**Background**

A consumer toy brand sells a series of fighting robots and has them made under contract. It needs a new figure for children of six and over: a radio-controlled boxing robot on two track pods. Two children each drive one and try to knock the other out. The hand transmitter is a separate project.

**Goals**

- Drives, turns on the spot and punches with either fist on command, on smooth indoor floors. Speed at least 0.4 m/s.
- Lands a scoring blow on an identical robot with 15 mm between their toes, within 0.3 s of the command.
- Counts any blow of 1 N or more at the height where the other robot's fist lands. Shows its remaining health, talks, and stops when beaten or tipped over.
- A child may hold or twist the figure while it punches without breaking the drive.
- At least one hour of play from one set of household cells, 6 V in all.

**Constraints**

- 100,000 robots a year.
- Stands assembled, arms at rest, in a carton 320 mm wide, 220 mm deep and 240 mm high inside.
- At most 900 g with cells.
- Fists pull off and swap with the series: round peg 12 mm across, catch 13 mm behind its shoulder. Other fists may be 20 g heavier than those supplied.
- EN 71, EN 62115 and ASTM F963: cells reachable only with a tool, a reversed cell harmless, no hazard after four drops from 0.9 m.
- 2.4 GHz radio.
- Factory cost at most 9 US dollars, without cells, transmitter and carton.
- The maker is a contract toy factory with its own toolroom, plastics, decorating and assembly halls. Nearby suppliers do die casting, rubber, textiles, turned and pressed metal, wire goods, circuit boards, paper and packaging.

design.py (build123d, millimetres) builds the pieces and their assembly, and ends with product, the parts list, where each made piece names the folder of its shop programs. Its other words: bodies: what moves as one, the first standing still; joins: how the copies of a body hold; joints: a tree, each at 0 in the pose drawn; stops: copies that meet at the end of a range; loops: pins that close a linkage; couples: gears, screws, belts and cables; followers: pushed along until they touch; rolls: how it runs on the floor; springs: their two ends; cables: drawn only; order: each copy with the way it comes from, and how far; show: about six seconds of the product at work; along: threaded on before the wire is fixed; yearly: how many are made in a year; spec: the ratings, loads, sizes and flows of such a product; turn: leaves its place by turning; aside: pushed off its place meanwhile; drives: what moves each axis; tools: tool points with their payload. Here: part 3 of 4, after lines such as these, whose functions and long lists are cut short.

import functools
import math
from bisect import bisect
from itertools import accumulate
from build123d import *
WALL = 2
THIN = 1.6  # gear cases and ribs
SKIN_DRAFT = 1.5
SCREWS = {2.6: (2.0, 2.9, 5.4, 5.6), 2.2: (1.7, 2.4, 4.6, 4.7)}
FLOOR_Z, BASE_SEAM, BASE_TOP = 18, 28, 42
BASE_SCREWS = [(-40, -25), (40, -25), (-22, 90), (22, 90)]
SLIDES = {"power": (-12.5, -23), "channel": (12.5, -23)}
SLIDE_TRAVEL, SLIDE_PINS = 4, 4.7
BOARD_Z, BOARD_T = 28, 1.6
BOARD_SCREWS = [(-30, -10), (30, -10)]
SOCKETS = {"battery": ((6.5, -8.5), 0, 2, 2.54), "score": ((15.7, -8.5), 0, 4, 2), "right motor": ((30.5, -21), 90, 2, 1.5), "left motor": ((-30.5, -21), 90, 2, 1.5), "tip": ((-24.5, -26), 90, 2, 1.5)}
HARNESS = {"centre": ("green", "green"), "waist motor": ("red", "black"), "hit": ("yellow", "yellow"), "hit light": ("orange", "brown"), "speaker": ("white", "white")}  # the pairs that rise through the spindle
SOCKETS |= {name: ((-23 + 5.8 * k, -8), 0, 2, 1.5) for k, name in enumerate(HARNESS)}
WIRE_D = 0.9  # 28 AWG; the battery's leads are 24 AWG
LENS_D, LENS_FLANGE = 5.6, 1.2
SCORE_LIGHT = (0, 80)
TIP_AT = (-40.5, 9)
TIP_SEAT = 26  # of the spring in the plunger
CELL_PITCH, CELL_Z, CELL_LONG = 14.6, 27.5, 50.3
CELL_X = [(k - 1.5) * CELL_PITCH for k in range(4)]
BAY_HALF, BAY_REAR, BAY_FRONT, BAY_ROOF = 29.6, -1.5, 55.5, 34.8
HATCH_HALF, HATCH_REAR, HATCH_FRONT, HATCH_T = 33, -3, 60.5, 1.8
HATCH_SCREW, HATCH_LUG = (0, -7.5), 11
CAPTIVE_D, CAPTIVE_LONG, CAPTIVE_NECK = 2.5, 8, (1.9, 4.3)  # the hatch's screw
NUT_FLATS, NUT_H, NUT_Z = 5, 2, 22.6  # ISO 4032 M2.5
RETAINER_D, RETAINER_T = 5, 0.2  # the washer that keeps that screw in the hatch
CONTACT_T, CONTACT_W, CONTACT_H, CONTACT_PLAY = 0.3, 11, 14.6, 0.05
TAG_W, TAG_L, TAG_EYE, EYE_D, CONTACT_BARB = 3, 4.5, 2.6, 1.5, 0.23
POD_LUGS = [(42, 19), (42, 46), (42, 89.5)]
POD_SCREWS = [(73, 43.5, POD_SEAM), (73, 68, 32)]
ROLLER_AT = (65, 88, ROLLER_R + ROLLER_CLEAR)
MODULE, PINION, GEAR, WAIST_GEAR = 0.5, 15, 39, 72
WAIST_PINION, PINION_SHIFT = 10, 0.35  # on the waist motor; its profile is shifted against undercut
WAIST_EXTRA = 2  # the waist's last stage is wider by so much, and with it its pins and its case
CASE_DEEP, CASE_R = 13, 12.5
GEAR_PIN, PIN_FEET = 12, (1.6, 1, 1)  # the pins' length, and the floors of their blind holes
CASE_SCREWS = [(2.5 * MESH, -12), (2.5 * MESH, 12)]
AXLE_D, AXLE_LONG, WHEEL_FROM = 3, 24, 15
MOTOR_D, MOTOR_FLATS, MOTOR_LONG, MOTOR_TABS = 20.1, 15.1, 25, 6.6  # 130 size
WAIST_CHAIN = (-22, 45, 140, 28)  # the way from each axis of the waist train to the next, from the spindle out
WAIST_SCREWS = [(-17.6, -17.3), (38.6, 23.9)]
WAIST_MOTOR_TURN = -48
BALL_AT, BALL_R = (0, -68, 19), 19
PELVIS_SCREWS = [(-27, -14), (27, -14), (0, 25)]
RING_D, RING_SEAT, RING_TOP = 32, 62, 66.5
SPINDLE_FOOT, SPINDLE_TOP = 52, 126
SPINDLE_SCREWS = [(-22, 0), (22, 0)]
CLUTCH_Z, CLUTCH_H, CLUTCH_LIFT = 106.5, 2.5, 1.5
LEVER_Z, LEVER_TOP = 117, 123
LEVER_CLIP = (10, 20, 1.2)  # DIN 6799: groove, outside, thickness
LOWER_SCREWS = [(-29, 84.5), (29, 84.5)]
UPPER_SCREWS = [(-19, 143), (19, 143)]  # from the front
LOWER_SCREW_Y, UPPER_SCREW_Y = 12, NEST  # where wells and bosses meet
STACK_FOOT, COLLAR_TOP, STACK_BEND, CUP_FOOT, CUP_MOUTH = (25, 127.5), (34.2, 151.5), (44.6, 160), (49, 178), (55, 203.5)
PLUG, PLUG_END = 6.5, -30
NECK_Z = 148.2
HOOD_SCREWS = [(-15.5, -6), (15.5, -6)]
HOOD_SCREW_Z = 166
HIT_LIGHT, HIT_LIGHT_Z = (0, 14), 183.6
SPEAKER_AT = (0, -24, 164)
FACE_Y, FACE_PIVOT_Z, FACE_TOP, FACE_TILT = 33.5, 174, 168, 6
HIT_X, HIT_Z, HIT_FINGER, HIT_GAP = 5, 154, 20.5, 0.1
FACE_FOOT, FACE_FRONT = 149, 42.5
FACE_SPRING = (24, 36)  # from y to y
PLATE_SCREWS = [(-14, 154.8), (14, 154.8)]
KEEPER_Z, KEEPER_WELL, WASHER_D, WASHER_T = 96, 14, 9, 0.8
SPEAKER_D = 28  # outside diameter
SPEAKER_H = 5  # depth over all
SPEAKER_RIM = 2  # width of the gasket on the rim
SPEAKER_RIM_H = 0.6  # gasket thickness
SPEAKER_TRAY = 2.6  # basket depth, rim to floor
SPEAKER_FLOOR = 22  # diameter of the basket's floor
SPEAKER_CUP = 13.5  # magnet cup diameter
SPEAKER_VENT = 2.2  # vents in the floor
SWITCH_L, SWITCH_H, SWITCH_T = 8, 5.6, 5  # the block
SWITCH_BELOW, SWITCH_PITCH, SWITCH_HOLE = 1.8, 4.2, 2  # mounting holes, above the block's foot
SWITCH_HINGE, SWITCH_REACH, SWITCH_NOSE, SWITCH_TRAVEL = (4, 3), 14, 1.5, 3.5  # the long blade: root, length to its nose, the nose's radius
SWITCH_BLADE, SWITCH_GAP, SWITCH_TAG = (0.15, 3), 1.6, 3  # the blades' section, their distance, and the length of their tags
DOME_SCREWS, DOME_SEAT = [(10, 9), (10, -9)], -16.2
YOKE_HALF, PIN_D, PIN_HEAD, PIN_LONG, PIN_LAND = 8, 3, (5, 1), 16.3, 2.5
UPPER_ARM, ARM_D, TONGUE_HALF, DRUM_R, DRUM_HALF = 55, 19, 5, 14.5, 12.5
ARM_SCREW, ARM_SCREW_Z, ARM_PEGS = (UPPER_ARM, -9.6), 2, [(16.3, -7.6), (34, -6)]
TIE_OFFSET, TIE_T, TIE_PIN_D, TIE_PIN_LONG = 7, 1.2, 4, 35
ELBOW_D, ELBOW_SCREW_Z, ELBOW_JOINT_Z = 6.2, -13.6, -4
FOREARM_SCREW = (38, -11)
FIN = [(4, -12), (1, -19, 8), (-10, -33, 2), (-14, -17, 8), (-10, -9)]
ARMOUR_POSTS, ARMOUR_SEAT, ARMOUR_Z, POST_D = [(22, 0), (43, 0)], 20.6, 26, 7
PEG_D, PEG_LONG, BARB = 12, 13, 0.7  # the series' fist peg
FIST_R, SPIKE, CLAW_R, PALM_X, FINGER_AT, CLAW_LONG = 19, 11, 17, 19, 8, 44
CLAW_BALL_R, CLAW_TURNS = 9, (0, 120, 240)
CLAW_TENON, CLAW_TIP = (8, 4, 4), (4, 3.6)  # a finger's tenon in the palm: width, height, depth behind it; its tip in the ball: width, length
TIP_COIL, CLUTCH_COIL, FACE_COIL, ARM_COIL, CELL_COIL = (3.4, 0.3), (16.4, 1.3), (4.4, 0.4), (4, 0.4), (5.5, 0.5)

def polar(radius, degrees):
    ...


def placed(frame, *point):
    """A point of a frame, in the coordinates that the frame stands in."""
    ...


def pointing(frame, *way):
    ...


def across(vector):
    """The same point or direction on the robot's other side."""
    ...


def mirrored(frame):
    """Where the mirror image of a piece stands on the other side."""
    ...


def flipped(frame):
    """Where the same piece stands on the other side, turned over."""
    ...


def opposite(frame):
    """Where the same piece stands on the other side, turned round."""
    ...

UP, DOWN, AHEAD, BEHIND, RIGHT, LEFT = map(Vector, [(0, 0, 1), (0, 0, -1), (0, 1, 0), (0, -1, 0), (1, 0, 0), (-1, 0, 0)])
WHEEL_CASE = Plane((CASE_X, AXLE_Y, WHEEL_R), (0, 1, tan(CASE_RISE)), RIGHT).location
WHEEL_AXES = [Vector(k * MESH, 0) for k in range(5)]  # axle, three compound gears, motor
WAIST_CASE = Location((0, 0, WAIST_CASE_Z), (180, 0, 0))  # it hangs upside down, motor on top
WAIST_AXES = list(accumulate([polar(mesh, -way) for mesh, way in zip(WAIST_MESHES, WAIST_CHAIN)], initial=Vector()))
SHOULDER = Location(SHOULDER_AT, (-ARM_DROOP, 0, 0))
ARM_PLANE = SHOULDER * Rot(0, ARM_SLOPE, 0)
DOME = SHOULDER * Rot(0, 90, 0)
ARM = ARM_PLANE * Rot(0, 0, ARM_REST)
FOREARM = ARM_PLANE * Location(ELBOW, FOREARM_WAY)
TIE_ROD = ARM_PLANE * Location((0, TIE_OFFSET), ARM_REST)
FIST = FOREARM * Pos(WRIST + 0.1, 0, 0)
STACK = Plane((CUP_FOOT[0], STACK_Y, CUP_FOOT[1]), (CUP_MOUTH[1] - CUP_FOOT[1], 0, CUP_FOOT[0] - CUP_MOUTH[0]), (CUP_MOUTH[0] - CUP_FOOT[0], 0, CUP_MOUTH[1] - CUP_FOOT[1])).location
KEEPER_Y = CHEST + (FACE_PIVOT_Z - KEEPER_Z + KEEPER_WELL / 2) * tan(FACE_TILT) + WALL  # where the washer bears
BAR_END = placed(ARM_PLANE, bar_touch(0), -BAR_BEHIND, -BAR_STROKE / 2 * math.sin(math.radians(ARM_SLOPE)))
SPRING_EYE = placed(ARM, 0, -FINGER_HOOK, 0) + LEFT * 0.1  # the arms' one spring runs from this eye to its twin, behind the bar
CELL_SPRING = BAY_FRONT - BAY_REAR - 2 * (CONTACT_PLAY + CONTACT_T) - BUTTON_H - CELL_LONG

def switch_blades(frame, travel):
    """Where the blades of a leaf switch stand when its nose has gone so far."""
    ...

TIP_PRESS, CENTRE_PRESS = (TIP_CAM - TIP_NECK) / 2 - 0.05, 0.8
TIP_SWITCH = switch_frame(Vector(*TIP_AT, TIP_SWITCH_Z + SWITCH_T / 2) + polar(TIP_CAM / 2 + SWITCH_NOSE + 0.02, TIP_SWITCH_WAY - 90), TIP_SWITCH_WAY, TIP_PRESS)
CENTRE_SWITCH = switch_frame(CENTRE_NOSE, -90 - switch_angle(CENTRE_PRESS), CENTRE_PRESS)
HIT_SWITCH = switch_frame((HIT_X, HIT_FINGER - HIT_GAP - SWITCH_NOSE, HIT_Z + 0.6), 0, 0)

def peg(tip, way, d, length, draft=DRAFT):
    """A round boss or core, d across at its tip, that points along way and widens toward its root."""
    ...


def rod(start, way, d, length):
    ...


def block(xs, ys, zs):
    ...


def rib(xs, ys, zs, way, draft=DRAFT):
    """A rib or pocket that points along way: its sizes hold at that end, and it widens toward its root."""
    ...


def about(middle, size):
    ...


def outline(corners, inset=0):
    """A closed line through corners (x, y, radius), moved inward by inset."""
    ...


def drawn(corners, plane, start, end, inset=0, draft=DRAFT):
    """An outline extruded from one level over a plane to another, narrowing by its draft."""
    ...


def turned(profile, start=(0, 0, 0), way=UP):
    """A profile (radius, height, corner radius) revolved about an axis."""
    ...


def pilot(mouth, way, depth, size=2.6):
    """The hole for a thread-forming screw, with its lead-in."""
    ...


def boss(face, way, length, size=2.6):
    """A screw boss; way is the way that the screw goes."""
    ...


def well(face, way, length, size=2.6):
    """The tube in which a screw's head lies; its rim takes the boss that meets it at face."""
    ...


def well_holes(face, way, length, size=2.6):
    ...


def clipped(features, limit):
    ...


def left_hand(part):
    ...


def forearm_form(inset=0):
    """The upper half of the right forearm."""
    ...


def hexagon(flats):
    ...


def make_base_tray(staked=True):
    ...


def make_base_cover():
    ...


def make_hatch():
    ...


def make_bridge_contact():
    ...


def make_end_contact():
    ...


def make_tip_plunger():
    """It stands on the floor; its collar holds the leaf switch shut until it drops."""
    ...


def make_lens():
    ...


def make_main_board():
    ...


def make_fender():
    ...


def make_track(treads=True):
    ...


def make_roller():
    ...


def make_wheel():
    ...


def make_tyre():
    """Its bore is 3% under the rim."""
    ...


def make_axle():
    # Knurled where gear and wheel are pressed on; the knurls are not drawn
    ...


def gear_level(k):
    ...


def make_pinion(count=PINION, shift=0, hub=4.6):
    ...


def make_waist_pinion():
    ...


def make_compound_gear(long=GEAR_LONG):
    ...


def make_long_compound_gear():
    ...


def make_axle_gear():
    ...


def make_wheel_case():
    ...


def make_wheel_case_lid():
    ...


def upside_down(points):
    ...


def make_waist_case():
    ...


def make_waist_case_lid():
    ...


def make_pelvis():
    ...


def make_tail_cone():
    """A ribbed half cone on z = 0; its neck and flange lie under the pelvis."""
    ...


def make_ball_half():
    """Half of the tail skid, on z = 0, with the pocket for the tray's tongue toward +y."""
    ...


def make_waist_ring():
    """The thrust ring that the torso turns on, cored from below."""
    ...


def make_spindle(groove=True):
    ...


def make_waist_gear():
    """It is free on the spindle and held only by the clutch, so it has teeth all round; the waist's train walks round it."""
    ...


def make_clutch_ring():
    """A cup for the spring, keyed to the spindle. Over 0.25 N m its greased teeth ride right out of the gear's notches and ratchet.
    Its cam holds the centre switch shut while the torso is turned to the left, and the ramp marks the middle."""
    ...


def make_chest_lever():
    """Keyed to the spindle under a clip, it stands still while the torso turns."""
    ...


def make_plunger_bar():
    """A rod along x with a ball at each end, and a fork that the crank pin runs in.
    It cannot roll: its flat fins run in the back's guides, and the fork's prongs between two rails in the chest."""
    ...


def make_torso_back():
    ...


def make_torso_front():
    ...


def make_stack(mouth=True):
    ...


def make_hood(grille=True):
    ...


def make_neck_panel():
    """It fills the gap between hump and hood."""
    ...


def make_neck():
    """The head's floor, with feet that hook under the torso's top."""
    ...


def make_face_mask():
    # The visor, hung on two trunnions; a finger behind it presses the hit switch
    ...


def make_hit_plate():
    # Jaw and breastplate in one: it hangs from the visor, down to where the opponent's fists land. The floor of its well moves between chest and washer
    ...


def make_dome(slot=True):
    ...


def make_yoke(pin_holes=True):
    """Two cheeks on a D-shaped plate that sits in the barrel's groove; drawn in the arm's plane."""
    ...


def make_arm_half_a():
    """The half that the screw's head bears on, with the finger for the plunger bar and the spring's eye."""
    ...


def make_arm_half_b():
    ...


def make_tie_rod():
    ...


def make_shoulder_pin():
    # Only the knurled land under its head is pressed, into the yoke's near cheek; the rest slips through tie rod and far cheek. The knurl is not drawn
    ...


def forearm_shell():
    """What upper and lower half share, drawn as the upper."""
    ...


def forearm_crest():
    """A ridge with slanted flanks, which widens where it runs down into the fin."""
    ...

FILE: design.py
def make_forearm_top(armour=True):
    crest = forearm_crest()
    with BuildPart() as top:
        add([forearm_shell(), crest])
        add(peg((0, 0, ELBOW_JOINT_Z), DOWN, ELBOW_D + 0.1, DRUM_HALF + 1 - ELBOW_JOINT_Z, 0.55))
        add(clipped([boss((*FOREARM_SCREW, 0), UP, 25)], forearm_form(WALL / 2)))
        add([pilot((0, 0, ELBOW_JOINT_Z), UP, 17 - ELBOW_JOINT_Z), pilot((*FOREARM_SCREW, 0), UP, 18)], mode=Mode.SUBTRACT)
        with BuildPart() as fin:
            add(drawn(FIN, Plane.XY, DRUM_HALF + 0.25, DRUM_HALF + 4, 0, 8))
            fillet(fin.faces().sort_by(Axis.Z)[-1].edges(), 1)
            add(forearm_form(WALL / 2), mode=Mode.SUBTRACT)
        if armour:
            add(clipped([peg((x, y, ARMOUR_SEAT - 2.6), DOWN, 9.4, 6) for x, y in ARMOUR_POSTS], forearm_form(WALL / 2)))
            add([hole for x, y in ARMOUR_POSTS for hole in (rod((x, y, ARMOUR_SEAT), UP, POST_D + 0.3, 3), rod((x, y, ARMOUR_SEAT - 3), UP, SCREWS[2.2][1], 4))], mode=Mode.SUBTRACT)
    return top.part


@functools.cache
def make_forearm_bottom():
    with BuildPart() as bottom:
        add(forearm_shell())
        mirror(about=Plane.XY, mode=Mode.REPLACE)
        add(clipped([well((*FOREARM_SCREW, 0), UP, 25)], mirror(forearm_form(WALL / 2), Plane.XY, mode=Mode.PRIVATE)))
        add([well((*FOREARM_SCREW, 0), UP, 1), peg((0, 0, ELBOW_JOINT_Z), UP, ELBOW_D + 0.25, DRUM_HALF + 1 + ELBOW_JOINT_Z, 0.55)])
        add([*well_holes((*FOREARM_SCREW, 0), UP, 25), well_holes((0, 0, ELBOW_SCREW_Z), UP, 10)[0], peg((0, 0, ELBOW_JOINT_Z + 1), UP, SCREWS[2.6][1], 14, 0.55)], mode=Mode.SUBTRACT)
    return bottom.part


def make_armour():
    plan = [(4, -9, 2), (12, -16, 2), (34, -16, 2), (36, -13.5, 1), (52, -13.5, 2), (61, -6, 2), (61, 6, 2), (52, 13.5, 2), (36, 13.5, 1), (34, 16, 2), (12, 16, 2), (4, 9, 2)]

    def plate(inset):
        arch = [(-5, ARMOUR_Z - 9), (-5, ARMOUR_Z + 1.5), (28, ARMOUR_Z + 6.5, 60), (70, ARMOUR_Z + 2), (70, ARMOUR_Z - 9)]
        return drawn(plan, Plane.XY, ARMOUR_Z - inset / 2, ARMOUR_Z + 8, inset, SKIN_DRAFT) & drawn(arch, Plane.XZ, -30, 30, inset, 0)

    with BuildPart() as armour:
        add(plate(0))
        add(plate(1.7), mode=Mode.SUBTRACT)
        for side in (-1, 1):  # fangs
            fang = drawn([(12.5, ARMOUR_Z + 1), (12.5, ARMOUR_Z - 0.1), (13, ARMOUR_Z - 6.4, 1), (16, ARMOUR_Z - 6.4, 1), (18.5, ARMOUR_Z - 1.5, 4), (28, ARMOUR_Z), (28, ARMOUR_Z + 1)], Plane.XZ, -20, 20, 0, 0)
            add(fang & rib((0, 40), (side * 14.5, side * 15.85), (ARMOUR_Z - 8, ARMOUR_Z + 0.5), DOWN, 0.55))
        add(clipped([boss((x, y, ARMOUR_SEAT + 1.5), UP, 12, 2.2) for x, y in ARMOUR_POSTS], plate(0.8) + block((0, 70), (-9, 9), (0, ARMOUR_Z))))
        add([pilot((x, y, ARMOUR_SEAT + 1.5), UP, 7, 2.2) for x, y in ARMOUR_POSTS], mode=Mode.SUBTRACT)
    return armour.part


def make_armour_post():
    with BuildPart() as post:
        r, high = POST_D / 2, ARMOUR_Z + 1.5 - ARMOUR_SEAT
        add(turned([(1.2, 0), (r - 0.1, 0), (r, high), (2.48, high), (2.4, 1.5), (1.2, 1.5)]))
    return post.part


def fist_peg():
    """The stepped peg, before it is halved. Two slits free a tongue, whose barb springs out behind the forearm's rib; 20 N pull it off."""
    r, catch = PEG_D / 2, -PEG_LONG
    with BuildPart() as part:
        add(turned([(0, catch - 3.9), (r - 0.7, catch - 3.4), (r, catch - 2), (r, 0.05), (r + 2, 0.25), (r + 2, 6), (0, 6)], way=RIGHT))
        add(turned([(0, catch - 2.4), (r - 0.5, catch - 2.7), (r + BARB, catch - 0.8), (r + BARB, catch - 0.5), (r - 0.2, catch + 0.25), (0, catch + 0.25)], way=RIGHT) & block((-20, 0), (-3, 3), (3, 8)))
        add([block((-20, -0.5), about(side * 3.1, 1.2), (-10, 10)) for side in (-1, 1)], mode=Mode.SUBTRACT)
    return part.part


def fist_bore():
    return rod(LEFT * 20, RIGHT, PEG_D - 3.2, 28)


def fist_dowels(x, y):
    """Two bosses on the seam; the one's pin goes into the other's socket in the second half."""
    return [peg((x, side * y, 0), DOWN, 4, 14) for side in (-1, 1)], rod((x, y, -1.8), UP, 1.6, 2), rod((x, -y, -1), UP, 1.7, 3.4)


def make_spiked_half():
    centre = Vector(FIST_R + 2, 0)

    def spike(way, inset):
        frame = Plane(centre, UP.cross(way) if way.Z == 0 else RIGHT, way)
        return Solid.make_loft([frame.offset(height - 1.6 * inset * (size < 2)) * outline([(s := max(size - 1.4 * inset, 0.6), 0), (0, s), (-s, 0), (0, -s)]) for height, size in ((FIST_R - 5, 10.5), (FIST_R + SPIKE, 1.6))], ruled=True)

    with BuildPart() as half:
        ways = (UP, AHEAD, BEHIND, RIGHT)
        add([Solid.make_sphere(FIST_R, Plane(centre, z_dir=RIGHT)), fist_peg(), *(spike(way, 0) for way in ways)])
        add([Solid.make_sphere(FIST_R - 1.8, Plane(centre, z_dir=RIGHT)), fist_bore(), *(spike(way, 1.8) for way in ways)], mode=Mode.SUBTRACT)
        split(bisect_by=Plane.XY)
        bosses, pin, socket = fist_dowels(centre.X + 11.3, 11.3)
        add(clipped(bosses, Solid.make_sphere(FIST_R - 0.8, Plane(centre, z_dir=RIGHT))) + [pin])
        add(socket, mode=Mode.SUBTRACT)
    return half.part


def make_claw_half():
    centre = Plane((PALM_X, 0, 0), z_dir=RIGHT)
    with BuildPart() as half:
        add([Solid.make_sphere(CLAW_R, centre), fist_peg()])
        add([Solid.make_sphere(CLAW_R - 1.8, centre), fist_bore()], mode=Mode.SUBTRACT)
        add([turned([(CLAW_R + 1, x - 1.4), (math.sqrt(CLAW_R**2 - (PALM_X - x) ** 2) - 0.6, x), (CLAW_R + 1, x + 0.9)], way=RIGHT) for x in (PALM_X - 3, PALM_X - 6.5)], mode=Mode.SUBTRACT)  # panel lines
        with BuildPart(mode=Mode.SUBTRACT):  # and those across them
            add([Rot(0, 0, turn) * rib((PALM_X - 9.5, PALM_X + 2), about(0, 0.7), (5, CLAW_R + 1), DOWN) for turn in (-24, 0, 24)])
            add(Solid.make_sphere(CLAW_R - 0.35, centre), mode=Mode.SUBTRACT)
        add(rib((PALM_X - 0.17, 45), (-25, 25), (0, 25), DOWN, -0.55), mode=Mode.SUBTRACT)
        split(bisect_by=Plane.XY)
        bosses, pin, socket = fist_dowels(9.5, 10.3)
        add(clipped(bosses, Solid.make_sphere(CLAW_R - 0.8, centre)) + [pin])
        add(socket, mode=Mode.SUBTRACT)
    return half.part


def make_claw_palm():
    """A disc on z = 0 with a spigot for the wrist, a ring round a hollow in the middle, and three deep sockets for the fingers."""
    wide, high, deep = CLAW_TENON
    with BuildPart() as palm:
        rear = [(0, -1.5), (5.6, -1.5), (5.7, 0), (CLAW_R - 3.4, 0), (CLAW_R - 3.4, -1.5), (CLAW_R - 2.05, -1.5), (CLAW_R - 1.95, 0), (CLAW_R, 0)]
        add(turned([*rear, (CLAW_R - 0.1, 2.5, 0.8), (7.6, 2.5), (7.2, 4.5, 0.7), (5.4, 4.5, 0.7), (4.2, 0.5, 1), (0, 0.5)]))
        with PolarLocations(FINGER_AT + high / 2, len(CLAW_TURNS)):
            add(rib(about(0, high + 2.4), about(0, wide + 2.4), (-deep, 0.5), DOWN))
            add(rib(about(0, high + 0.06), about(0, wide + 0.06), (-deep - 1, 3), DOWN, 0.55), mode=Mode.SUBTRACT)
    return palm.part

def make_claw_finger():
    """A channel along x, its back toward +z, that curls in to the ball; it has a round knuckle and a tenon at its root, and a tip for the ball."""
    (wide, high, deep), (tip_w, tip_long), ball = CLAW_TENON, CLAW_TIP, CLAW_LONG - CLAW_BALL_R
    near, far = about(ball, tip_long)
    back = [(2.5, 15.5), (9, 18), (18, 27, 1.5), (29, 27.5, 1.5), (far + 0.3, 18, 1.5), (far + 0.5, CLAW_BALL_R + 0.1), (near - 0.3, CLAW_BALL_R + 0.1), (near - 0.8, 16), (27.5, 21.5), (20, 21), (11.5, 12), (4.5, FINGER_AT), (2.5, FINGER_AT)]
    hollow = [(5.5, 0), (5.7, 14.6), (10.1, 16.4), (18.9, 25.1), (28.1, 25.5), (near - 1.3, 20.9), (near - 1, 0)]
    plan = [(2, -5), (12, -6), (18, -8.5), (29, -8.5), (far + 2, -3), (far + 2, 3), (29, 8.5), (18, 8.5), (12, 6), (2, 5)]
    knuckle = [(2.5, FINGER_AT), (4.5, FINGER_AT), (11.5, 12), (11.4, 20, 4.3), (2.7, 20, 4.3)]
    with BuildPart() as finger:
        add(drawn(back, Plane.XZ, -12, 12, 0, 0) & drawn(plan, Plane.XY, 5, 35, -0.3))
        add(drawn(knuckle, Plane.XZ, -12, 12, 0, 0) & rib((0, 15), (-6.8, 6.8), (5, 21), UP))
        add(drawn(hollow, Plane.XZ, -12, 12, 0, 0) & drawn(plan, Plane.XY, 5, 35, 1.4), mode=Mode.SUBTRACT)
        add([rib((-deep, 3.5), about(0, wide - 0.1), (FINGER_AT, FINGER_AT + high), UP), rib((near, far), about(0, tip_w), (CLAW_BALL_R - 4, CLAW_BALL_R + 1), DOWN, 0.55)])
    return finger.part


def make_claw_ball():
    """The ball that the fingers close on, cored from behind. Glued over their three tips, it ties them into one frame."""
    wide, long = CLAW_TIP
    with BuildPart() as ball:
        Sphere(CLAW_BALL_R)
        add(turned([(0, -CLAW_BALL_R), (6.3, -CLAW_BALL_R), (6.1, 6.4, 5.5), (0, 6.4)]), mode=Mode.SUBTRACT)
        with PolarLocations(0, len(CLAW_TURNS)):
            add(rib((4, CLAW_BALL_R + 1), about(0, wide + 0.12), (-CLAW_BALL_R, long / 2 + 0.07), UP, 0.55), mode=Mode.SUBTRACT)
    return ball.part


# Left-hand pieces


def make_left_fender():
    return left_hand(make_fender())


def make_left_track():
    return left_hand(make_track())


def make_left_stack():
    return left_hand(make_stack())


def make_left_dome():
    return left_hand(make_dome())


def make_left_yoke():
    return left_hand(make_yoke())


def make_left_forearm_top():
    return left_hand(make_forearm_top(armour=False))


def make_left_forearm_bottom():
    return left_hand(make_forearm_bottom())


# Springs


def coil(outer, wire, length):
    with BuildPart() as spring:
        with BuildSketch():
            Circle(outer / 2)
            Circle(outer / 2 - wire, mode=Mode.SUBTRACT)
        extrude(amount=length)
    return spring.part


def make_tip_spring():
    return coil(*TIP_COIL, BASE_TOP - WALL - TIP_SEAT)


def make_clutch_spring():
    return coil(*CLUTCH_COIL, LEVER_Z - CLUTCH_Z - CLUTCH_H)


def make_face_spring():
    return coil(*FACE_COIL, FACE_SPRING[1] - FACE_SPRING[0])


def make_arm_spring():
    """Its length is taken over the hooks, whose bows lie in the arms' eyes."""
    (outer, wire), length = ARM_COIL, 2 * SPRING_EYE.X
    r = (outer - wire) / 2
    with BuildPart() as spring:
        add(Pos(0, 0, 2 * r) * coil(outer, wire, length - 4 * r))
        for end, way in ((0, 1), (length, -1)):
            with BuildLine(Plane.XZ) as hook:
                bow = ThreePointArc((-r, end + way * r), (0, end), (r, end + way * r))
                Line((-r, end + way * (2 * r + wire)), bow @ 0)
            with BuildSketch(Plane.XY.offset(end + way * (2 * r + wire))):
                with Locations((-r, 0)):
                    Circle(0.45 * wire)
            sweep(path=hook.line)
    return spring.part


def make_cell_spring():
    return coil(*CELL_COIL, CELL_SPRING)


# Bought parts


def make_screw(d, length):
    """Pan-head thread-forming screw."""
    head, high = 0.95 * d, 0.83 * d
    with BuildPart() as screw:
        add(turned([(0, -length), (0.1 * d, -length), (d / 2, 0.8 * d - length), (d / 2, 0), (head, 0), (head, 0.58 * high), (0.66 * head, high), (0, high)]))
        with Locations((0, 0, high)), PolarLocations(0, 2, angular_range=180):
            Box(1.05 * d, 0.2 * d, high, mode=Mode.SUBTRACT)
    return screw.part


def make_captive_screw():
    """Pan head, a neck for the retaining washer, and a short thread."""
    r, neck, long = CAPTIVE_D / 2, CAPTIVE_NECK[0] / 2, CAPTIVE_NECK[1]
    with BuildPart() as screw:
        add(turned([(0, -CAPTIVE_LONG), (r - 0.3, -CAPTIVE_LONG), (r, 0.3 - CAPTIVE_LONG), (r, -long), (neck, -long), (neck, 0), (2 * r, 0), (2 * r, 1), (1.5, 2.1), (0, 2.1)]))
        with Locations((0, 0, 2.1)), PolarLocations(0, 2, angular_range=180):
            Box(2.6, 0.5, 2.1, mode=Mode.SUBTRACT)
    return screw.part


def make_retainer():
    """Its three tongues spring over the screw's thread and close round its neck."""
    with BuildPart() as washer:
        with BuildSketch():
            Circle(RETAINER_D / 2)
            Circle(CAPTIVE_NECK[0] / 2 + 0.03, mode=Mode.SUBTRACT)
            with PolarLocations(CAPTIVE_D / 2, 3):
                Circle(0.65, mode=Mode.SUBTRACT)
        extrude(amount=RETAINER_T)
    return washer.part


def make_nut():
    with BuildPart() as nut:
        add(drawn(hexagon(NUT_FLATS), Plane.XY, 0, NUT_H, 0, 0))
        Hole(CAPTIVE_D / 2)
    return nut.part


def make_clip(groove, outside, thick):
    """A retaining clip, open toward +x."""
    with BuildPart() as clip:
        with BuildSketch():
            Circle(outside / 2)
            Circle(groove / 2, mode=Mode.SUBTRACT)
            Rectangle(outside, 0.85 * groove, align=(Align.MIN, Align.CENTER), mode=Mode.SUBTRACT)
        extrude(amount=thick)
    return clip.part


def make_pin(d, length):
    with BuildPart() as pin:
        Cylinder(d / 2, length, align=(Align.CENTER, Align.CENTER, Align.MIN))
        chamfer(pin.edges().filter_by(GeomType.CIRCLE), d / 10)
    return pin.part


def make_motor():
    with BuildPart() as motor:
        with BuildSketch():
            Circle(MOTOR_D / 2)
            Rectangle(MOTOR_D + 1, MOTOR_FLATS, mode=Mode.INTERSECT)
        extrude(amount=-MOTOR_LONG)
        fillet(motor.faces().sort_by(Axis.Z)[-1].edges(), 0.9)
        add([rod((0, 0, 0), UP, 6.1, 1.6), rod((0, 0, -MOTOR_LONG), DOWN, 6.1, 1.5), *(block(about(x, 0.4), (-1, 1), (-MOTOR_LONG - 3, -MOTOR_LONG)) for x in (-MOTOR_TABS, MOTOR_TABS))])
        add(rod((0, 0, -2.6), UP, 2.04, 5), mode=Mode.SUBTRACT)
    return motor.part


def make_motor_shaft():
    with BuildPart() as shaft:
        add(rod((0, 0, -2.5), UP, 2, 11.5))
        chamfer(shaft.edges().group_by(Axis.Z)[-1], 0.2)
    return shaft.part


def make_cell():
    with BuildPart() as cell:
        add(turned([(0, 0), (7.15, 0, 0.5), (7.15, CELL_LONG - 1.2, 0.5), (2.55, CELL_LONG - 1.2), (2.55, CELL_LONG), (0, CELL_LONG)]))
    return cell.part


def make_led():
    with BuildPart() as led:
        add([turned([(0, 0), (1.9, 0), (1.9, 1), (1.5, 1), (1.5, 5.16, 1.45), (0, 5.16)]), block((-1.5, 1.5), (-0.25, 0.25), (-4, 0))])
    return led.part


def make_speaker_basket():
    a, b, g = SPEAKER_D / 2 - SPEAKER_RIM - 0.8, SPEAKER_FLOOR / 2, -SPEAKER_RIM_H
    with BuildPart() as basket:
        with BuildSketch(Plane.XZ):  # 0.5 mm sheet, pressed to a tray with a flat rim
            with BuildLine():
                Polyline((0, -SPEAKER_TRAY), (b, -SPEAKER_TRAY), (a, g), (SPEAKER_D / 2, g), (SPEAKER_D / 2, g - 0.5), (a + 0.5, g - 0.5), (b + 0.4, -SPEAKER_TRAY - 0.5), (0, -SPEAKER_TRAY - 0.5), close=True)
            make_face()
        revolve(axis=Axis.Z)
        with PolarLocations((SPEAKER_CUP + SPEAKER_FLOOR) / 4, 6):
            Cylinder(SPEAKER_VENT / 2, 100, mode=Mode.SUBTRACT)
        with Locations((0, 0, -SPEAKER_H)):
            Cylinder(SPEAKER_CUP / 2, SPEAKER_H - SPEAKER_TRAY, align=(Align.CENTER, Align.CENTER, Align.MIN))  # the magnet in its cup
        fillet(basket.edges().group_by(Axis.Z)[0], 0.5)
    return basket.part


def make_speaker_cone():
    a, g, c = SPEAKER_D / 2 - SPEAKER_RIM, -SPEAKER_RIM_H, SPEAKER_CUP * 0.36
    roll, low = 0.07 * SPEAKER_D, -SPEAKER_TRAY + 0.6
    with BuildPart() as cone:
        with BuildSketch(Plane.XZ):  # rim, roll, cone and dome: one curve drawn twice, 0.25 mm apart
            with BuildLine():
                for up in (0, 0.25):
                    Line((a - 0.02, g + up), (a - 0.8, g + up))
                    ThreePointArc((a - 0.8, g + up), (a - 0.8 - roll / 2, g + up + 0.1 * roll), (a - 0.8 - roll, g + up))
                    Line((a - 0.8 - roll, g + up), (c, low + up))
                    ThreePointArc((c, low + up), (c / 2, low + up + 0.19 * c), (0, low + up + 0.25 * c))
                Line((a - 0.02, g), (a - 0.02, g + 0.25))
                Line((0, low + 0.25 * c), (0, low + 0.25 * c + 0.25))
            make_face()
        revolve(axis=Axis.Z)
    return cone.part


def make_speaker_gasket():
    with BuildPart() as gasket:
        Cylinder(SPEAKER_D / 2, SPEAKER_RIM_H, align=(Align.CENTER, Align.CENTER, Align.MAX))
        Cylinder(SPEAKER_D / 2 - SPEAKER_RIM, SPEAKER_RIM_H, align=(Align.CENTER, Align.CENTER, Align.MAX), mode=Mode.SUBTRACT)
    return gasket.part


def make_speaker_terminals():
    wide = (SPEAKER_FLOOR - SPEAKER_CUP) / 2 - 0.6
    with BuildPart() as terminals:
        with Locations((0, -(SPEAKER_FLOOR + SPEAKER_CUP) / 4, -SPEAKER_TRAY - 0.5)):
            Box(SPEAKER_CUP * 0.38, wide, 0.6, align=(Align.CENTER, Align.CENTER, Align.MAX))
        with Locations((-SPEAKER_CUP * 0.1, -(SPEAKER_FLOOR + SPEAKER_CUP) / 4, -SPEAKER_TRAY - 1.1), (SPEAKER_CUP * 0.1, -(SPEAKER_FLOOR + SPEAKER_CUP) / 4, -SPEAKER_TRAY - 1.1)):
            Cylinder(min(wide, SPEAKER_CUP * 0.2) * 0.4, 0.2, align=(Align.CENTER, Align.CENTER, Align.MAX))  # solder
    return terminals.part


def make_slide_body():
    with BuildPart() as body:
        add([block(about(0, 12.7), about(0, 6.9), (0, 8)), *(block(about(k * SLIDE_PINS, 1.2), about(0, 0.4), (-3.2, 0)) for k in (-1, 0, 1))])
        add(block(about(0, 4.2 + SLIDE_TRAVEL), about(0, 3.2), (7, 9)), mode=Mode.SUBTRACT)
    return body.part


def make_slide_lever():
    with BuildPart() as lever:
        add(block(about(-SLIDE_TRAVEL / 2, 4), about(0, 3), (7.05, 12)))
    return lever.part


def make_switch_case():
    with BuildPart() as case:
        add(block(about(0, SWITCH_L), (-SWITCH_BELOW, SWITCH_H - SWITCH_BELOW), (0, SWITCH_T)))
        with Locations((-SWITCH_PITCH / 2, 0, SWITCH_T), (SWITCH_PITCH / 2, 0, SWITCH_T)):
            Hole(SWITCH_HOLE / 2)
        with Locations((*SWITCH_HINGE, SWITCH_T / 2)):
            Cylinder(0.65, SWITCH_BLADE[1] + 0.2, mode=Mode.SUBTRACT)  # where the long blade bends
        add(make_switch_terminals(), mode=Mode.SUBTRACT)
    return case.part


def make_switch_lever():
    thick, wide = SWITCH_BLADE
    with BuildPart() as lever:
        with Locations((*SWITCH_HINGE, SWITCH_T / 2)):
            Cylinder(0.6, wide)
            add(block((0, SWITCH_REACH + SWITCH_NOSE + 0.2), about(0, thick), about(0, wide + 0.1)))
            add(turned([(0, 0), (SWITCH_NOSE, 0), (SWITCH_NOSE, SWITCH_NOSE, SWITCH_NOSE - 0.01), (0, SWITCH_NOSE)], (SWITCH_REACH, 0, 0), AHEAD))
    return lever.part


def switch_tags():
    """The middles of the two solder tags."""
    return [Vector(-(SWITCH_L + SWITCH_TAG) / 2, SWITCH_HINGE[1] - k * SWITCH_GAP, SWITCH_T / 2) for k in (0, 1)]


def make_switch_terminals():
    """The tails of the two blades, which run through the block and end in the tags."""
    with BuildPart() as tabs:
        for tag, end in zip(switch_tags(), (SWITCH_HINGE[0] - 0.62, SWITCH_L / 2)):
            add(block((tag.X - SWITCH_TAG / 2, end), about(tag.Y, 2 * SWITCH_BLADE[0]), about(tag.Z, SWITCH_BLADE[1] - 1)))
    return tabs.part


def make_washer():
    with BuildPart() as washer:
        Cylinder(WASHER_D / 2, WASHER_T, align=(Align.CENTER, Align.CENTER, Align.MIN))
        Hole(1.6)
    return washer.part


# Places of the copies


def facing(at, way):
    """A frame at a point, with its z along a way."""
    return Plane(Vector(at), z_dir=way).location


def driven(seat, way):
    """A screw whose head bears on a seat."""
    return facing(seat, -way)


def sunk(face, way):
    """A screw in its well."""
    return driven(Vector(face) - way * WALL, way)


def train(case, axes, first, tooth, last=PINION):
    """The three compound gears and the motor's pinion, each turned into mesh with the one before; first has a tooth at the angle tooth."""
    places, count = [], first
    for k, (before, axis, small) in enumerate(zip(axes, axes[1:], (PINION, PINION, PINION, last))):
        way = math.degrees(math.atan2((axis - before).Y, (axis - before).X))
        tooth = way + 180 - count / small * (tooth - way) + 180 / small
        places.append(case * Location(axis + UP * gear_level(max(2 - k, 0)), tooth % 360))
        count = GEAR
    return places


WHEEL_CASES = [WHEEL_CASE, opposite(WHEEL_CASE)]
TRAINS = [*(train(case, WHEEL_AXES, GEAR, 0) for case in WHEEL_CASES), train(WAIST_CASE, WAIST_AXES, WAIST_GEAR, -WAIST_CHAIN[0], WAIST_PINION)]
CASES = [(case, WHEEL_AXES, CASE_SCREWS, 0) for case in WHEEL_CASES] + [(WAIST_CASE, WAIST_AXES, upside_down(WAIST_SCREWS), -WAIST_MOTOR_TURN)]
MOTORS = [case * Location(axes[-1], turn) for case, axes, _, turn in CASES]
ROLLERS = [facing(at, RIGHT) for at in (ROLLER_AT, across(ROLLER_AT))]
CELL_FEET = [(x, (BAY_REAR if way > 0 else BAY_FRONT) + way * (CONTACT_PLAY + CONTACT_T), CELL_Z, way) for x, way in zip(CELL_X, (1, -1, 1, -1))]
CELL_SPRINGS = [facing(at, AHEAD * way) for *at, way in CELL_FEET]
CELLS = [place * Pos(0, 0, CELL_SPRING) for place in CELL_SPRINGS]
REAR_CONTACT, FRONT_CONTACT = [Plane((0, y + way * CONTACT_PLAY, BAY_ROOF - CONTACT_H), LEFT * way, AHEAD * way).location for y, way in ((BAY_REAR, 1), (BAY_FRONT, -1))]
SLIDE_PLACES = [Location((x, y, BOARD_Z), (180, 0, 0)) for x, y in SLIDES.values()]
LIGHTS = [Pos(*SCORE_LIGHT, BASE_TOP - WALL - LENS_FLANGE), Pos(*HIT_LIGHT, HIT_LIGHT_Z)]
SPEAKER = Plane(SPEAKER_AT, RIGHT, BEHIND).location
ARM_PLANES, ARMS, TIE_RODS = [[frame, flipped(frame)] for frame in (ARM_PLANE, ARM, TIE_ROD)]
FOREARMS, CLAW = [FOREARM, opposite(FOREARM)], opposite(FIST)
YOKES = [ARM_PLANE, mirrored(ARM_PLANE)]
ARM_SPRING = Plane(across(SPRING_EYE), pointing(SHOULDER, 0, 0, 1), RIGHT).location

if __name__ == "__main__":
    wheel_case, wheel_case_lid, compound_gear, pinion, axle_gear = make_wheel_case(), make_wheel_case_lid(), make_compound_gear(), make_pinion(), make_axle_gear()
    axle, wheel, tyre, roller, motor, motor_shaft = make_axle(), make_wheel(), make_tyre(), make_roller(), make_motor(), make_motor_shaft()
    bridge_contact, end_contact, cell, lens, led = make_bridge_contact(), make_end_contact(), make_cell(), make_lens(), make_led()
    slide_body, slide_lever = make_slide_body(), make_slide_lever()
    switch_case, switch_lever, switch_terminals = make_switch_case(), make_switch_lever(), make_switch_terminals()
    ball_half, arm_half_a, arm_half_b, tie_rod, cell_spring = make_ball_half(), make_arm_half_a(), make_arm_half_b(), make_tie_rod(), make_cell_spring()
    armour_post, spiked_half, claw_half, claw_finger = make_armour_post(), make_spiked_half(), make_claw_half(), make_claw_finger()
    gear_pin, waist_pin, roller_pin, shoulder_pin, tie_pin = make_pin(2, GEAR_PIN), make_pin(2, GEAR_PIN + WAIST_EXTRA), make_pin(3, 26), make_shoulder_pin(), make_pin(TIE_PIN_D, TIE_PIN_LONG)
    elbow_screw, long_screw, short_screw, small_screw, armour_screw = make_screw(2.6, 20), make_screw(2.6, 10), make_screw(2.6, 8), make_screw(2.2, 8), make_screw(2.2, 10)

    assembly = Compound(children=[
        Location() * make_base_tray(),  # Base tray-1
        Location() * make_base_cover(),  # Base cover-1
        *[sunk((x, y, BASE_SEAM), UP) * long_screw for x, y in BASE_SCREWS],  # Base screw
        Location() * make_hatch(),  # Hatch-1
        driven((*HATCH_SCREW, FLOOR_Z), UP) * make_captive_screw(),  # Hatch screw-1
        Pos(*HATCH_SCREW, FLOOR_Z + HATCH_T) * make_retainer(),  # Hatch washer-1
        Pos(*HATCH_SCREW, NUT_Z) * make_nut(),  # Hatch nut-1
        *[place * cell for place in CELLS],  # Cell
        *[place * bridge_contact for place in (REAR_CONTACT, Pos(-CELL_PITCH, 0) * FRONT_CONTACT, Pos(CELL_PITCH, 0) * FRONT_CONTACT)],  # Bridge contact
        *[Pos(x, 0) * REAR_CONTACT * end_contact for x in (CELL_X[0], CELL_X[3])],  # End contact
        *[place * cell_spring for place in CELL_SPRINGS],  # Cell spring
        Pos(0, 0, BOARD_Z) * make_main_board(),  # Main board-1
        *[driven((x, y, BOARD_Z + BOARD_T), DOWN) * short_screw for x, y in BOARD_SCREWS],  # Board screw
        *[place * slide_body for place in SLIDE_PLACES],  # Slide switch
        *[place * slide_lever for place in SLIDE_PLACES],  # Slide lever
        Pos(*TIP_AT) * make_tip_plunger(),  # Tip plunger-1
        Pos(*TIP_AT, TIP_SEAT) * make_tip_spring(),  # Tip spring-1
        TIP_SWITCH * switch_case,  # Tip switch-1
        TIP_SWITCH * switch_terminals,  # Tip switch terminals-1
        switch_blades(TIP_SWITCH, TIP_PRESS) * switch_lever,  # Tip switch lever-1
        LIGHTS[0] * lens,  # Score lens-1
        LIGHTS[0] * Pos(0, 0, -1) * led,  # Score LED-1

        Location() * make_fender(),  # Right fender-1
        Location() * make_left_fender(),  # Left fender-1
        Location() * make_track(),  # Right track-1
        Location() * make_left_track(),  # Left track-1
        *[sunk((hand * x, y, z), UP) * long_screw for hand in (1, -1) for x, y, z in POD_SCREWS],  # Pod screw
        *[driven((hand * x, y, BASE_SEAM - 0.05), DOWN) * short_screw for hand in (1, -1) for x, y in POD_LUGS],  # Lug screw
        *[place * roller for place in ROLLERS],  # Roller
        *[place * Pos(0, 0, -13) * roller_pin for place in ROLLERS],  # Roller pin
        *[case * wheel_case for case in WHEEL_CASES],  # Wheel gear case
        *[case * wheel_case_lid for case in WHEEL_CASES],  # Wheel gear lid
        *[case * axle for case in WHEEL_CASES],  # Axle
        *[case * Pos(0, 0, gear_level(3)) * axle_gear for case in WHEEL_CASES],  # Axle gear
        *[case * Pos(0, 0, WHEEL_FROM) * wheel for case in WHEEL_CASES],  # Wheel
        *[case * Pos(0, 0, WHEEL_FROM) * tyre for case in WHEEL_CASES],  # Tyre
        WAIST_CASE * make_waist_case(),  # Waist gear case-1
        WAIST_CASE * make_waist_case_lid(),  # Waist gear lid-1
        *[place * motor for place in MOTORS],  # Motor
        *[place * motor_shaft for place in MOTORS],  # Motor shaft
        *[places[3] * pinion for places in TRAINS[:2]],  # Pinion
        TRAINS[2][3] * make_waist_pinion(),  # Waist pinion-1
        *[place * compound_gear for place in (*TRAINS[0][:3], *TRAINS[1][:3], *TRAINS[2][1:3])],  # Compound gear
        TRAINS[2][0] * make_long_compound_gear(),  # Long compound gear-1
        *[case * Pos(axis + UP * foot) * gear_pin for case in WHEEL_CASES for axis, foot in zip(WHEEL_AXES[1:4], PIN_FEET)],  # Gear pin
        *[WAIST_CASE * Pos(axis + UP * foot) * waist_pin for axis, foot in zip(WAIST_AXES[1:4], PIN_FEET)],  # Waist gear pin
        *[case * Pos(x, y, CASE_DEEP + extra + THIN) * small_screw for (case, _, screws, _), extra in zip(CASES, (0, 0, WAIST_EXTRA)) for x, y in screws],  # Case screw
        CENTRE_SWITCH * switch_case,  # Centre switch-1
        CENTRE_SWITCH * switch_terminals,  # Centre switch terminals-1
        switch_blades(CENTRE_SWITCH, CENTRE_PRESS) * switch_lever,  # Centre switch lever-1

        Location() * make_pelvis(),  # Pelvis-1
        *[driven((x, y, BASE_TOP - WALL), UP) * long_screw for x, y in PELVIS_SCREWS],  # Pelvis screw
        Pos(0, 0, BASE_TOP) * make_tail_cone(),  # Tail cone-1
        *[Plane(BALL_AT, DOWN * hand, RIGHT * hand).location * ball_half for hand in (1, -1)],  # Ball half
        Location() * make_spindle(),  # Spindle-1
        *[driven((x, y, SPINDLE_FOOT - WALL), UP) * short_screw for x, y in SPINDLE_SCREWS],  # Spindle screw
        Pos(0, 0, RING_SEAT) * make_waist_ring(),  # Waist ring-1
        Location() * make_waist_gear(),  # Waist gear-1
        Location() * make_clutch_ring(),  # Clutch ring-1
        Pos(0, 0, CLUTCH_Z + CLUTCH_H) * make_clutch_spring(),  # Clutch spring-1
        Location() * make_chest_lever(),  # Chest lever-1
        Location((0, 0, LEVER_TOP), 90) * make_clip(*LEVER_CLIP),  # Lever clip-1

        Location() * make_torso_back(),  # Torso back-1
        Location() * make_torso_front(),  # Torso front-1
        *[sunk((x, LOWER_SCREW_Y, z), AHEAD) * long_screw for x, z in LOWER_SCREWS],  # Back screw
        *[sunk((x, UPPER_SCREW_Y, z), BEHIND) * long_screw for x, z in UPPER_SCREWS],  # Chest screw
        Pos(0, BAR_END.Y, BAR_END.Z) * make_plunger_bar(),  # Plunger bar-1
        STACK * make_stack(),  # Right stack-1
        mirrored(STACK) * make_left_stack(),  # Left stack-1
        *[driven((hand * STACK_FOOT[0], PLUG_END + WALL, STACK_FOOT[1]), BEHIND) * long_screw for hand in (1, -1)],  # Stack screw

        Location() * make_neck_panel(),  # Neck panel-1
        Location() * make_neck(),  # Neck-1
        Location() * make_hood(),  # Hood-1
        *[sunk((x, y, HOOD_SCREW_Z), UP) * long_screw for x, y in HOOD_SCREWS],  # Hood screw
        SPEAKER * make_speaker_basket(),  # Speaker basket-1
        SPEAKER * make_speaker_cone(),  # Speaker cone-1
        SPEAKER * make_speaker_gasket(),  # Speaker gasket-1
        SPEAKER * make_speaker_terminals(),  # Speaker terminals-1
        LIGHTS[1] * lens,  # Hit lens-1
        LIGHTS[1] * Pos(0, 0, -1) * led,  # Hit LED-1
        HIT_SWITCH * switch_case,  # Hit switch-1
        HIT_SWITCH * switch_terminals,  # Hit switch terminals-1
        HIT_SWITCH * switch_lever,  # Hit switch lever-1
        Location() * make_face_mask(),  # Face mask-1
        facing((-HIT_X, FACE_SPRING[0], HIT_Z), AHEAD) * make_face_spring(),  # Face spring-1
        Location() * make_hit_plate(),  # Hit plate-1
        *[driven((x, FACE_FRONT + THIN, z), BEHIND) * small_screw for x, z in PLATE_SCREWS],  # Plate screw
        facing((0, KEEPER_Y + 0.05, KEEPER_Z), AHEAD) * make_washer(),  # Keeper washer-1
        driven((0, KEEPER_Y + 0.05 + WASHER_T, KEEPER_Z), BEHIND) * short_screw,  # Keeper screw-1

        DOME * make_dome(),  # Right dome-1
        mirrored(DOME) * make_left_dome(),  # Left dome-1
        YOKES[0] * make_yoke(),  # Right yoke-1
        YOKES[1] * make_left_yoke(),  # Left yoke-1
        *[plane * driven((u, DOME_SEAT, n), AHEAD) * small_screw for plane in ARM_PLANES for u, n in DOME_SCREWS],  # Dome screw
        *[yoke * Pos(0, v, -PIN_LONG / 2) * shoulder_pin for yoke in YOKES for v in (0, TIE_OFFSET)],  # Shoulder pin
        *[arm * arm_half_a for arm in ARMS],  # Upper arm A
        *[arm * arm_half_b for arm in ARMS],  # Upper arm B
        *[arm * sunk((*ARM_SCREW, ARM_SCREW_Z), DOWN) * small_screw for arm in ARMS],  # Arm screw
        *[place * tie_rod for place in TIE_RODS],  # Tie rod
        *[place * Pos(UPPER_ARM, 0, -TIE_PIN_LONG / 2) * tie_pin for place in TIE_RODS],  # Tie pin
        ARM_SPRING * make_arm_spring(),  # Arm spring-1
        FOREARM * make_forearm_top(),  # Right forearm top-1
        FOREARM * make_forearm_bottom(),  # Right forearm bottom-1
        mirrored(FOREARM) * make_left_forearm_top(),  # Left forearm top-1
        mirrored(FOREARM) * make_left_forearm_bottom(),  # Left forearm bottom-1
        *[forearm * sunk((0, 0, ELBOW_SCREW_Z), UP) * elbow_screw for forearm in FOREARMS],  # Elbow screw
        *[forearm * sunk((FOREARM_SCREW[0], hand * FOREARM_SCREW[1], 0), UP) * long_screw for forearm, hand in zip(FOREARMS, (1, -1))],  # Forearm screw
        FOREARM * make_armour(),  # Armour-1
        *[FOREARM * Pos(x, y, ARMOUR_SEAT) * armour_post for x, y in ARMOUR_POSTS],  # Armour post
        *[FOREARM * driven((x, y, ARMOUR_SEAT - 2.6), UP) * armour_screw for x, y in ARMOUR_POSTS],  # Armour screw
        *[FIST * Rot(turn, 0, 0) * spiked_half for turn in (0, 180)],  # Spiked fist half
        *[CLAW * Rot(turn, 0, 0) * claw_half for turn in (0, 180)],  # Claw wrist half
        CLAW * Plane((PALM_X, 0, 0), UP, RIGHT).location * make_claw_palm(),  # Claw palm-1
        *[CLAW * Location((PALM_X, 0, 0), (turn, 0, 0)) * claw_finger for turn in CLAW_TURNS],  # Claw finger
        CLAW * Plane((PALM_X + CLAW_LONG - CLAW_BALL_R, 0, 0), UP, RIGHT).location * make_claw_ball(),  # Claw ball-1
    ])


# The product

WHITE, BLACK, ORANGE, TEAL, PALE, NATURAL = "#e9e6ea plastic", "#151515 plastic", "#d2461e plastic", "#63b0b0 plastic", "#b4cdd8 plastic", "#f2f0e4 plastic"
ACETAL = "acetal (POM)"
SIDES = ("right", "left")
STAGE = GEAR / PINION
WHEEL_RATIO, WAIST_RATIO = STAGE**4, WAIST_GEAR / PINION * STAGE**2 * GEAR / WAIST_PINION
MOTOR_RATED, MOTOR_STALL, MOTOR_RPM, MESH_YIELD = 0.0007, 0.0036, 12500, 0.9  # N m, free speed, and the efficiency of one stage
MOTOR = "small brushed DC motor 130, 6 V, 12500 rpm, knurled shaft"  # knurl and the 100 nF across its tabs are not drawn
SLIDE = "slide switch SPDT, 12.7 x 6.9, 4 mm travel, lever 4"
LOUDSPEAKER = "small loudspeaker 28 x 5, 8 ohm, 0.5 W"
SPEAKER_PARTS = [f"Speaker {part}-1" for part in ("basket", "cone", "gasket", "terminals")]
LEAF_SWITCH = "leaf switch, normally open, 27 x 6 x 5, 0.5 A"
SWITCHES = {"tip": (TIP_SWITCH, TIP_PRESS, "base", "Tip plunger-1"), "centre": (CENTRE_SWITCH, CENTRE_PRESS, "torso", "Clutch ring-1"), "hit": (HIT_SWITCH, 0, "torso", "Face mask-1")}  # place, travel as drawn, carrier, and what works it


def made(material, finish, *names, **more):
    return {name: {"folder": name.lower().replace(" ", "_"), "material": material, "finish": finish, **more} for name in names}


def bought(article, *names, **more):
    return {name: {"bought": article, **more} for name in names}


def copies(name, *numbers):
    return [f"{name}-{number}" for number in numbers]


def xyz(vector):
    return [round(v, 4) for v in Vector(vector)]


def hinge(name, on, at, axis, **more):
    return {"name": name, "type": "hinge", "on": on, "moves": more.pop("moves", name), "at": xyz(at), "axis": xyz(axis), **more}


def slide(name, on, at, axis, span, **more):
    return {**hinge(name, on, at, axis, range=span, **more), "type": "slide"}


def put(names, way=None, travel=40):
    return {"put": [names] if isinstance(names, str) else names, **({"from": xyz(way), "travel": travel} if way is not None else {})}


def group(name, *steps):
    return {"group": name, "steps": list(steps)}


def switch(name):
    return [f"{name} switch{part}-1" for part in ("", " lever", " terminals")]


def drive(joint, number, ratio):
    gain = ratio * MESH_YIELD**4
    return {"joint": joint, "by": [f"Motor-{number}", f"Motor shaft-{number}"], "rated": round(MOTOR_RATED * gain, 3), "peak": round(MOTOR_STALL * gain, 3), "speed": round(MOTOR_RPM * 6 / ratio)}


# Each gear train: its output joint, the body that carries it, its gears from the output to the motor, their pins, and the turns of each gear for one of the gear before
DRIVE_TRAINS = [
    ("right wheel", "base", ["Axle gear-1", *copies("Compound gear", 1, 2, 3), "Pinion-1"], copies("Gear pin", 1, 2, 3), [-STAGE] * 4),
    ("left wheel", "base", ["Axle gear-2", *copies("Compound gear", 4, 5, 6), "Pinion-2"], copies("Gear pin", 4, 5, 6), [-STAGE] * 4),
    ("waist", "torso", ["Waist gear-1", "Long compound gear-1", *copies("Compound gear", 7, 8), "Waist pinion-1"], copies("Waist gear pin", 1, 2, 3), [WAIST_GEAR / PINION, -STAGE, -STAGE, -GEAR / WAIST_PINION]),
]
GEAR_BODIES, GEAR_JOINTS, GEAR_COUPLES = {}, [], []
for n, ((output, carrier, gears, _, ratios), places) in enumerate(zip(DRIVE_TRAINS, TRAINS), 1):
    names = [output, *(f"{output} gear {k}" for k in (3, 2, 1)), f"{output} rotor"]
    for k, place in enumerate(places):
        GEAR_BODIES[names[k + 1]] = [gears[k + 1]] + [f"Motor shaft-{n}"] * (k == 3)
        GEAR_JOINTS.append(hinge(names[k + 1], carrier, place.position, UP if carrier == "torso" else LEFT))
        GEAR_COUPLES.append({"follows": names[k + 1], "drive": names[k], "ratio": ratios[k], "between": [gears[k + 1], gears[k]]})


def gearbox(n, case, lid, output):
    """The steps that load and close gear case n."""
    out, (_, _, gears, gear_pins, _) = pointing(CASES[n - 1][0], 0, 0, 1), DRIVE_TRAINS[n - 1]
    loading = [put(gears[4], out, 20), put(gear_pins, out, 20), *(put(gear, out, 20) for gear in gears[3:0:-1]), put(output, out, 30)]
    return [put(case), put([f"Motor-{n}", f"Motor shaft-{n}"], -out), *loading, put(lid, out, 30), put(copies("Case screw", 2 * n - 1, 2 * n), out, 25)]


def pod(n, side):
    out = RIGHT if n == 1 else LEFT
    return [
        group(f"{side} axle", put(f"Axle-{n}"), put(f"Axle gear-{n}", out, 30)),
        group(f"{side} tyre", put(f"Wheel-{n}"), put(f"Tyre-{n}", out, 15)),
        group(f"{side} gearbox", *gearbox(n, f"Wheel gear case-{n}", f"Wheel gear lid-{n}", f"@{side} axle"), put(f"@{side} tyre", out, 15)),
        group(f"{side} roller", put(f"Roller-{n}"), put(f"Roller pin-{n}", out, 30)),
        group(f"{side} pod", put(f"{side.title()} track-1"), put(f"@{side} roller", UP, 50), put(f"@{side} gearbox", UP, 50), put(f"{side.title()} fender-1", UP, 60), put(copies("Pod screw", 2 * n - 1, 2 * n), DOWN, 50)),
    ]

def arm(n, side):
    name, up, plane = side.title(), pointing(FOREARMS[n - 1], 0, 0, 1), ARM_PLANES[n - 1]
    a_side = pointing(plane, 0, 0, 1)
    armour = [put(copies("Armour post", 1, 2), up, 15), put("Armour-1", up, 20), put(copies("Armour screw", 1, 2), -up, 40)] * (n == 1)
    return [
        group(f"{side} upper arm", put(f"Upper arm B-{n}"), put(f"Tie rod-{n}", a_side, 20), put(f"Upper arm A-{n}", a_side, 25), put(f"Arm screw-{n}", a_side, 25)),
        group(
            f"{side} arm", put(f"{name} forearm top-1"), *armour, put(f"@{side} upper arm", -up, 45), put(f"Tie pin-{n}", -up, 45), put(f"{name} forearm bottom-1", -up, 45), put([f"Elbow screw-{n}", f"Forearm screw-{n}"], -up),
            put(f"{name} dome-1", pointing(plane, -1, 0, 0), 50), put(f"{name} yoke-1", pointing(plane, -1, 0, 0), 50), put(copies("Shoulder pin", 2 * n - 1, 2 * n), -up, 20), put(copies("Dome screw", 2 * n - 1, 2 * n), pointing(plane, 0, -1, 0), 20),
        ),
    ]


def pins(socket):
    """Where the pins of a socket stand on the board, from pin 1 on."""
    (x, y), way, count, pitch = SOCKETS[socket]
    return [Vector(x, y, BOARD_Z + BOARD_T) + polar((k - (count - 1) / 2) * pitch, way) for k in range(count)]


def lead(colour, pin, course, end, way, d=WIRE_D, turning=0):
    """A wire that rises from a pin of the board, follows a course and reaches a terminal along a way; its last points may turn with the torso."""
    points = [pin, pin + UP * 4.5, *map(Vector, course), Vector(end)]
    ways = [UP, UP, *(((b - a).normalized() + (c - b).normalized()).normalized() for a, b, c in zip(points[1:], points[2:], points[3:])), way]
    return {"d": d, "finish": f"{colour} plastic", "through": [["base" if k < len(points) - turning else "torso", xyz(point), xyz(ways[k])] for k, point in enumerate(points)]}


def wiring():
    over, cables = BAY_ROOF + THIN + 1.8, []  # the wires' level between battery bay and cover
    tags = [Vector(x, BAY_REAR + 1.2, BAY_ROOF + TAG_EYE) for x in (CELL_X[3], CELL_X[0])]  # the leads are soldered through the eyes
    for colour, pin, tag in zip(("red", "black"), pins("battery"), tags):
        cables.append(lead(colour, pin, [(pin.X + math.copysign(4, tag.X), -8, 39), (tag.X * 0.7, -8, 38.5), tag + BEHIND * 3], tag, AHEAD, 1.3))
    for hand, side, motor in zip((1, -1), SIDES, MOTORS):
        for k, (colour, pin) in enumerate(zip(("red", "black"), pins(f"{side} motor"))):
            tab, x = placed(motor, (2 * k - 1) * MOTOR_TABS, 0, -MOTOR_LONG - 2.8), hand * (33.2 - 1.1 * k)
            course = [(x, -16, over - 1), (x, 0, over), (hand * (26 - 2 * k), 30, over), (hand * (18.5 - 2 * k), BAY_FRONT - 1.5, over), (hand * (18 - 2 * k), BAY_FRONT + 2.5, over - 0.3), (hand * (18.5 - 1.5 * k), tab.Y - 3, tab.Z + 3)]
            cables.append(lead(colour, pin, course, tab, RIGHT * hand))
    for k, (pin, tag) in enumerate(zip(pins("tip"), switch_tags())):
        end = placed(TIP_SWITCH, tag + UP * 1)
        cables.append(lead("yellow", pin, [(-28, -26.5 + 2 * k, over), (-35 - k, -19.5 + k, over - 0.5), end + UP * 7], end, DOWN))
    for k, (colour, pin) in enumerate(zip(("red", "black", "green", "blue"), pins("score"))):
        x = k - 1.5
        cables.append(lead(colour, pin, [(pin.X - 2, -3, 39.5), (9 + x, 12, over), (7 + x, BAY_FRONT + 0.5, over), (x, 68, 32), (x * 0.9, 76, 30)], placed(LIGHTS[0], x * 0.8, 0, -4.8), UP))

    # Five pairs rise through the spindle, where they twist; three go on behind plunger bar and spring to the head. Each pair has a plug of its own, which passes the bore.
    places = {"waist motor": 0, "centre": 144, "hit": 216, "hit light": 72, "speaker": 288}  # round the bore
    for name, colours in HARNESS.items():
        for k, (colour, pin) in enumerate(zip(colours, pins(name))):
            x, y, _ = polar(2, places[name] + 36 * k - 18)
            hand, rise = 2 * k - 1, [(pin.X * 0.6, -5, 42), (x, y, SPINDLE_FOOT), (x, y, SPINDLE_FOOT + 30), (x, y, SPINDLE_TOP - 12)]
            course = [(x, y, SPINDLE_TOP - 1), (x, y * 0.6 - 5, 129 + y * 0.6), (x, y * 0.6 - 15, 129.5 + y * 0.6), (x, y * 0.6 - 19.5, 136), (x, y * 0.6 - 15, 142 - y * 0.5), (x, y * 0.6 - 5, 142.4 - y * 0.5), (x, y, NECK_Z + 1)]
            if name == "waist motor":
                end, way = placed(MOTORS[2], hand * MOTOR_TABS, 0, -MOTOR_LONG - 1.8), AHEAD
                course = [course[0], (7, y, 129.6), (20, y - 1, 130.4), (end.X - 1, 4 + y, 132), (end.X, end.Y - 4, end.Z)]
            elif name == "centre":
                end, way = placed(CENTRE_SWITCH, switch_tags()[k] + LEFT * 0.5), RIGHT
                course = [course[0], (-7, y + 1, 129.6), (-20, 5 + y, 126), (-25 - k, 16, 116), (-22 - k, end.Y, end.Z + 0.5 - k)]
            elif name == "speaker":
                end, way = placed(SPEAKER, hand * SPEAKER_CUP * 0.1, -(SPEAKER_FLOOR + SPEAKER_CUP) / 4, -SPEAKER_TRAY - 1.3), BEHIND
                course += [(hand * 1.4, -6, 155)]
            elif name == "hit":
                end, way = placed(HIT_SWITCH, switch_tags()[k] + LEFT * 0.5), AHEAD
                course += [(-6, 3 + k, 155.5), (end.X + 2, 8 + k, 155)]
            else:
                end, way = placed(LIGHTS[1], hand * 1.25, 0, -4.8), UP
                course += [(hand * 1.25, 7, 165)]
            cables.append(lead(colour, pin, rise + course, end, way, turning=len(course) + 1))
    return cables


CONTACTS = [*copies("Bridge contact", 1, 2, 3), *copies("End contact", 1, 2)]
SPRUNG_CONTACTS = ["End contact-1", "Bridge contact-2", "Bridge contact-1", "Bridge contact-3"]  # under the minus pole of each cell
ELBOWS = [frame.position for frame in FOREARMS]
ARM_AXES = [pointing(plane, 0, 0, 1) for plane in ARM_PLANES]
FACE_AT = (0, FACE_Y, FACE_PIVOT_Z)

product = {
    "name": "Radio-controlled boxing robot",
    "yearly": 100000,
    "pieces": {
        **made("ABS", WHITE, "Base tray", set=True),
        **made("ABS", WHITE, "Base cover", "Hatch", "Right fender", "Left fender", "Tail cone", "Torso back", "Torso front", "Hood", "Right dome", "Left dome", "Right yoke", "Left yoke", "Armour post"),
        **made("ABS", BLACK, "Right track", "Left track", "Wheel", "Ball half", "Face mask", "Armour", "Spiked fist half", "Claw wrist half", "Claw palm", "Claw finger", "Claw ball"),
        **made("ABS", ORANGE, "Pelvis", "Hit plate", "Right forearm top", "Right forearm bottom", "Left forearm top", "Left forearm bottom"),
        **made("ABS", TEAL, "Waist ring", "Upper arm A", "Upper arm B"),
        **made("ABS", PALE, "Neck", "Neck panel"),
        **made("PA6", NATURAL, "Wheel gear case", "Wheel gear lid", "Waist gear case", "Waist gear lid"),
        **made("PVC", TEAL, "Right stack", "Left stack"),
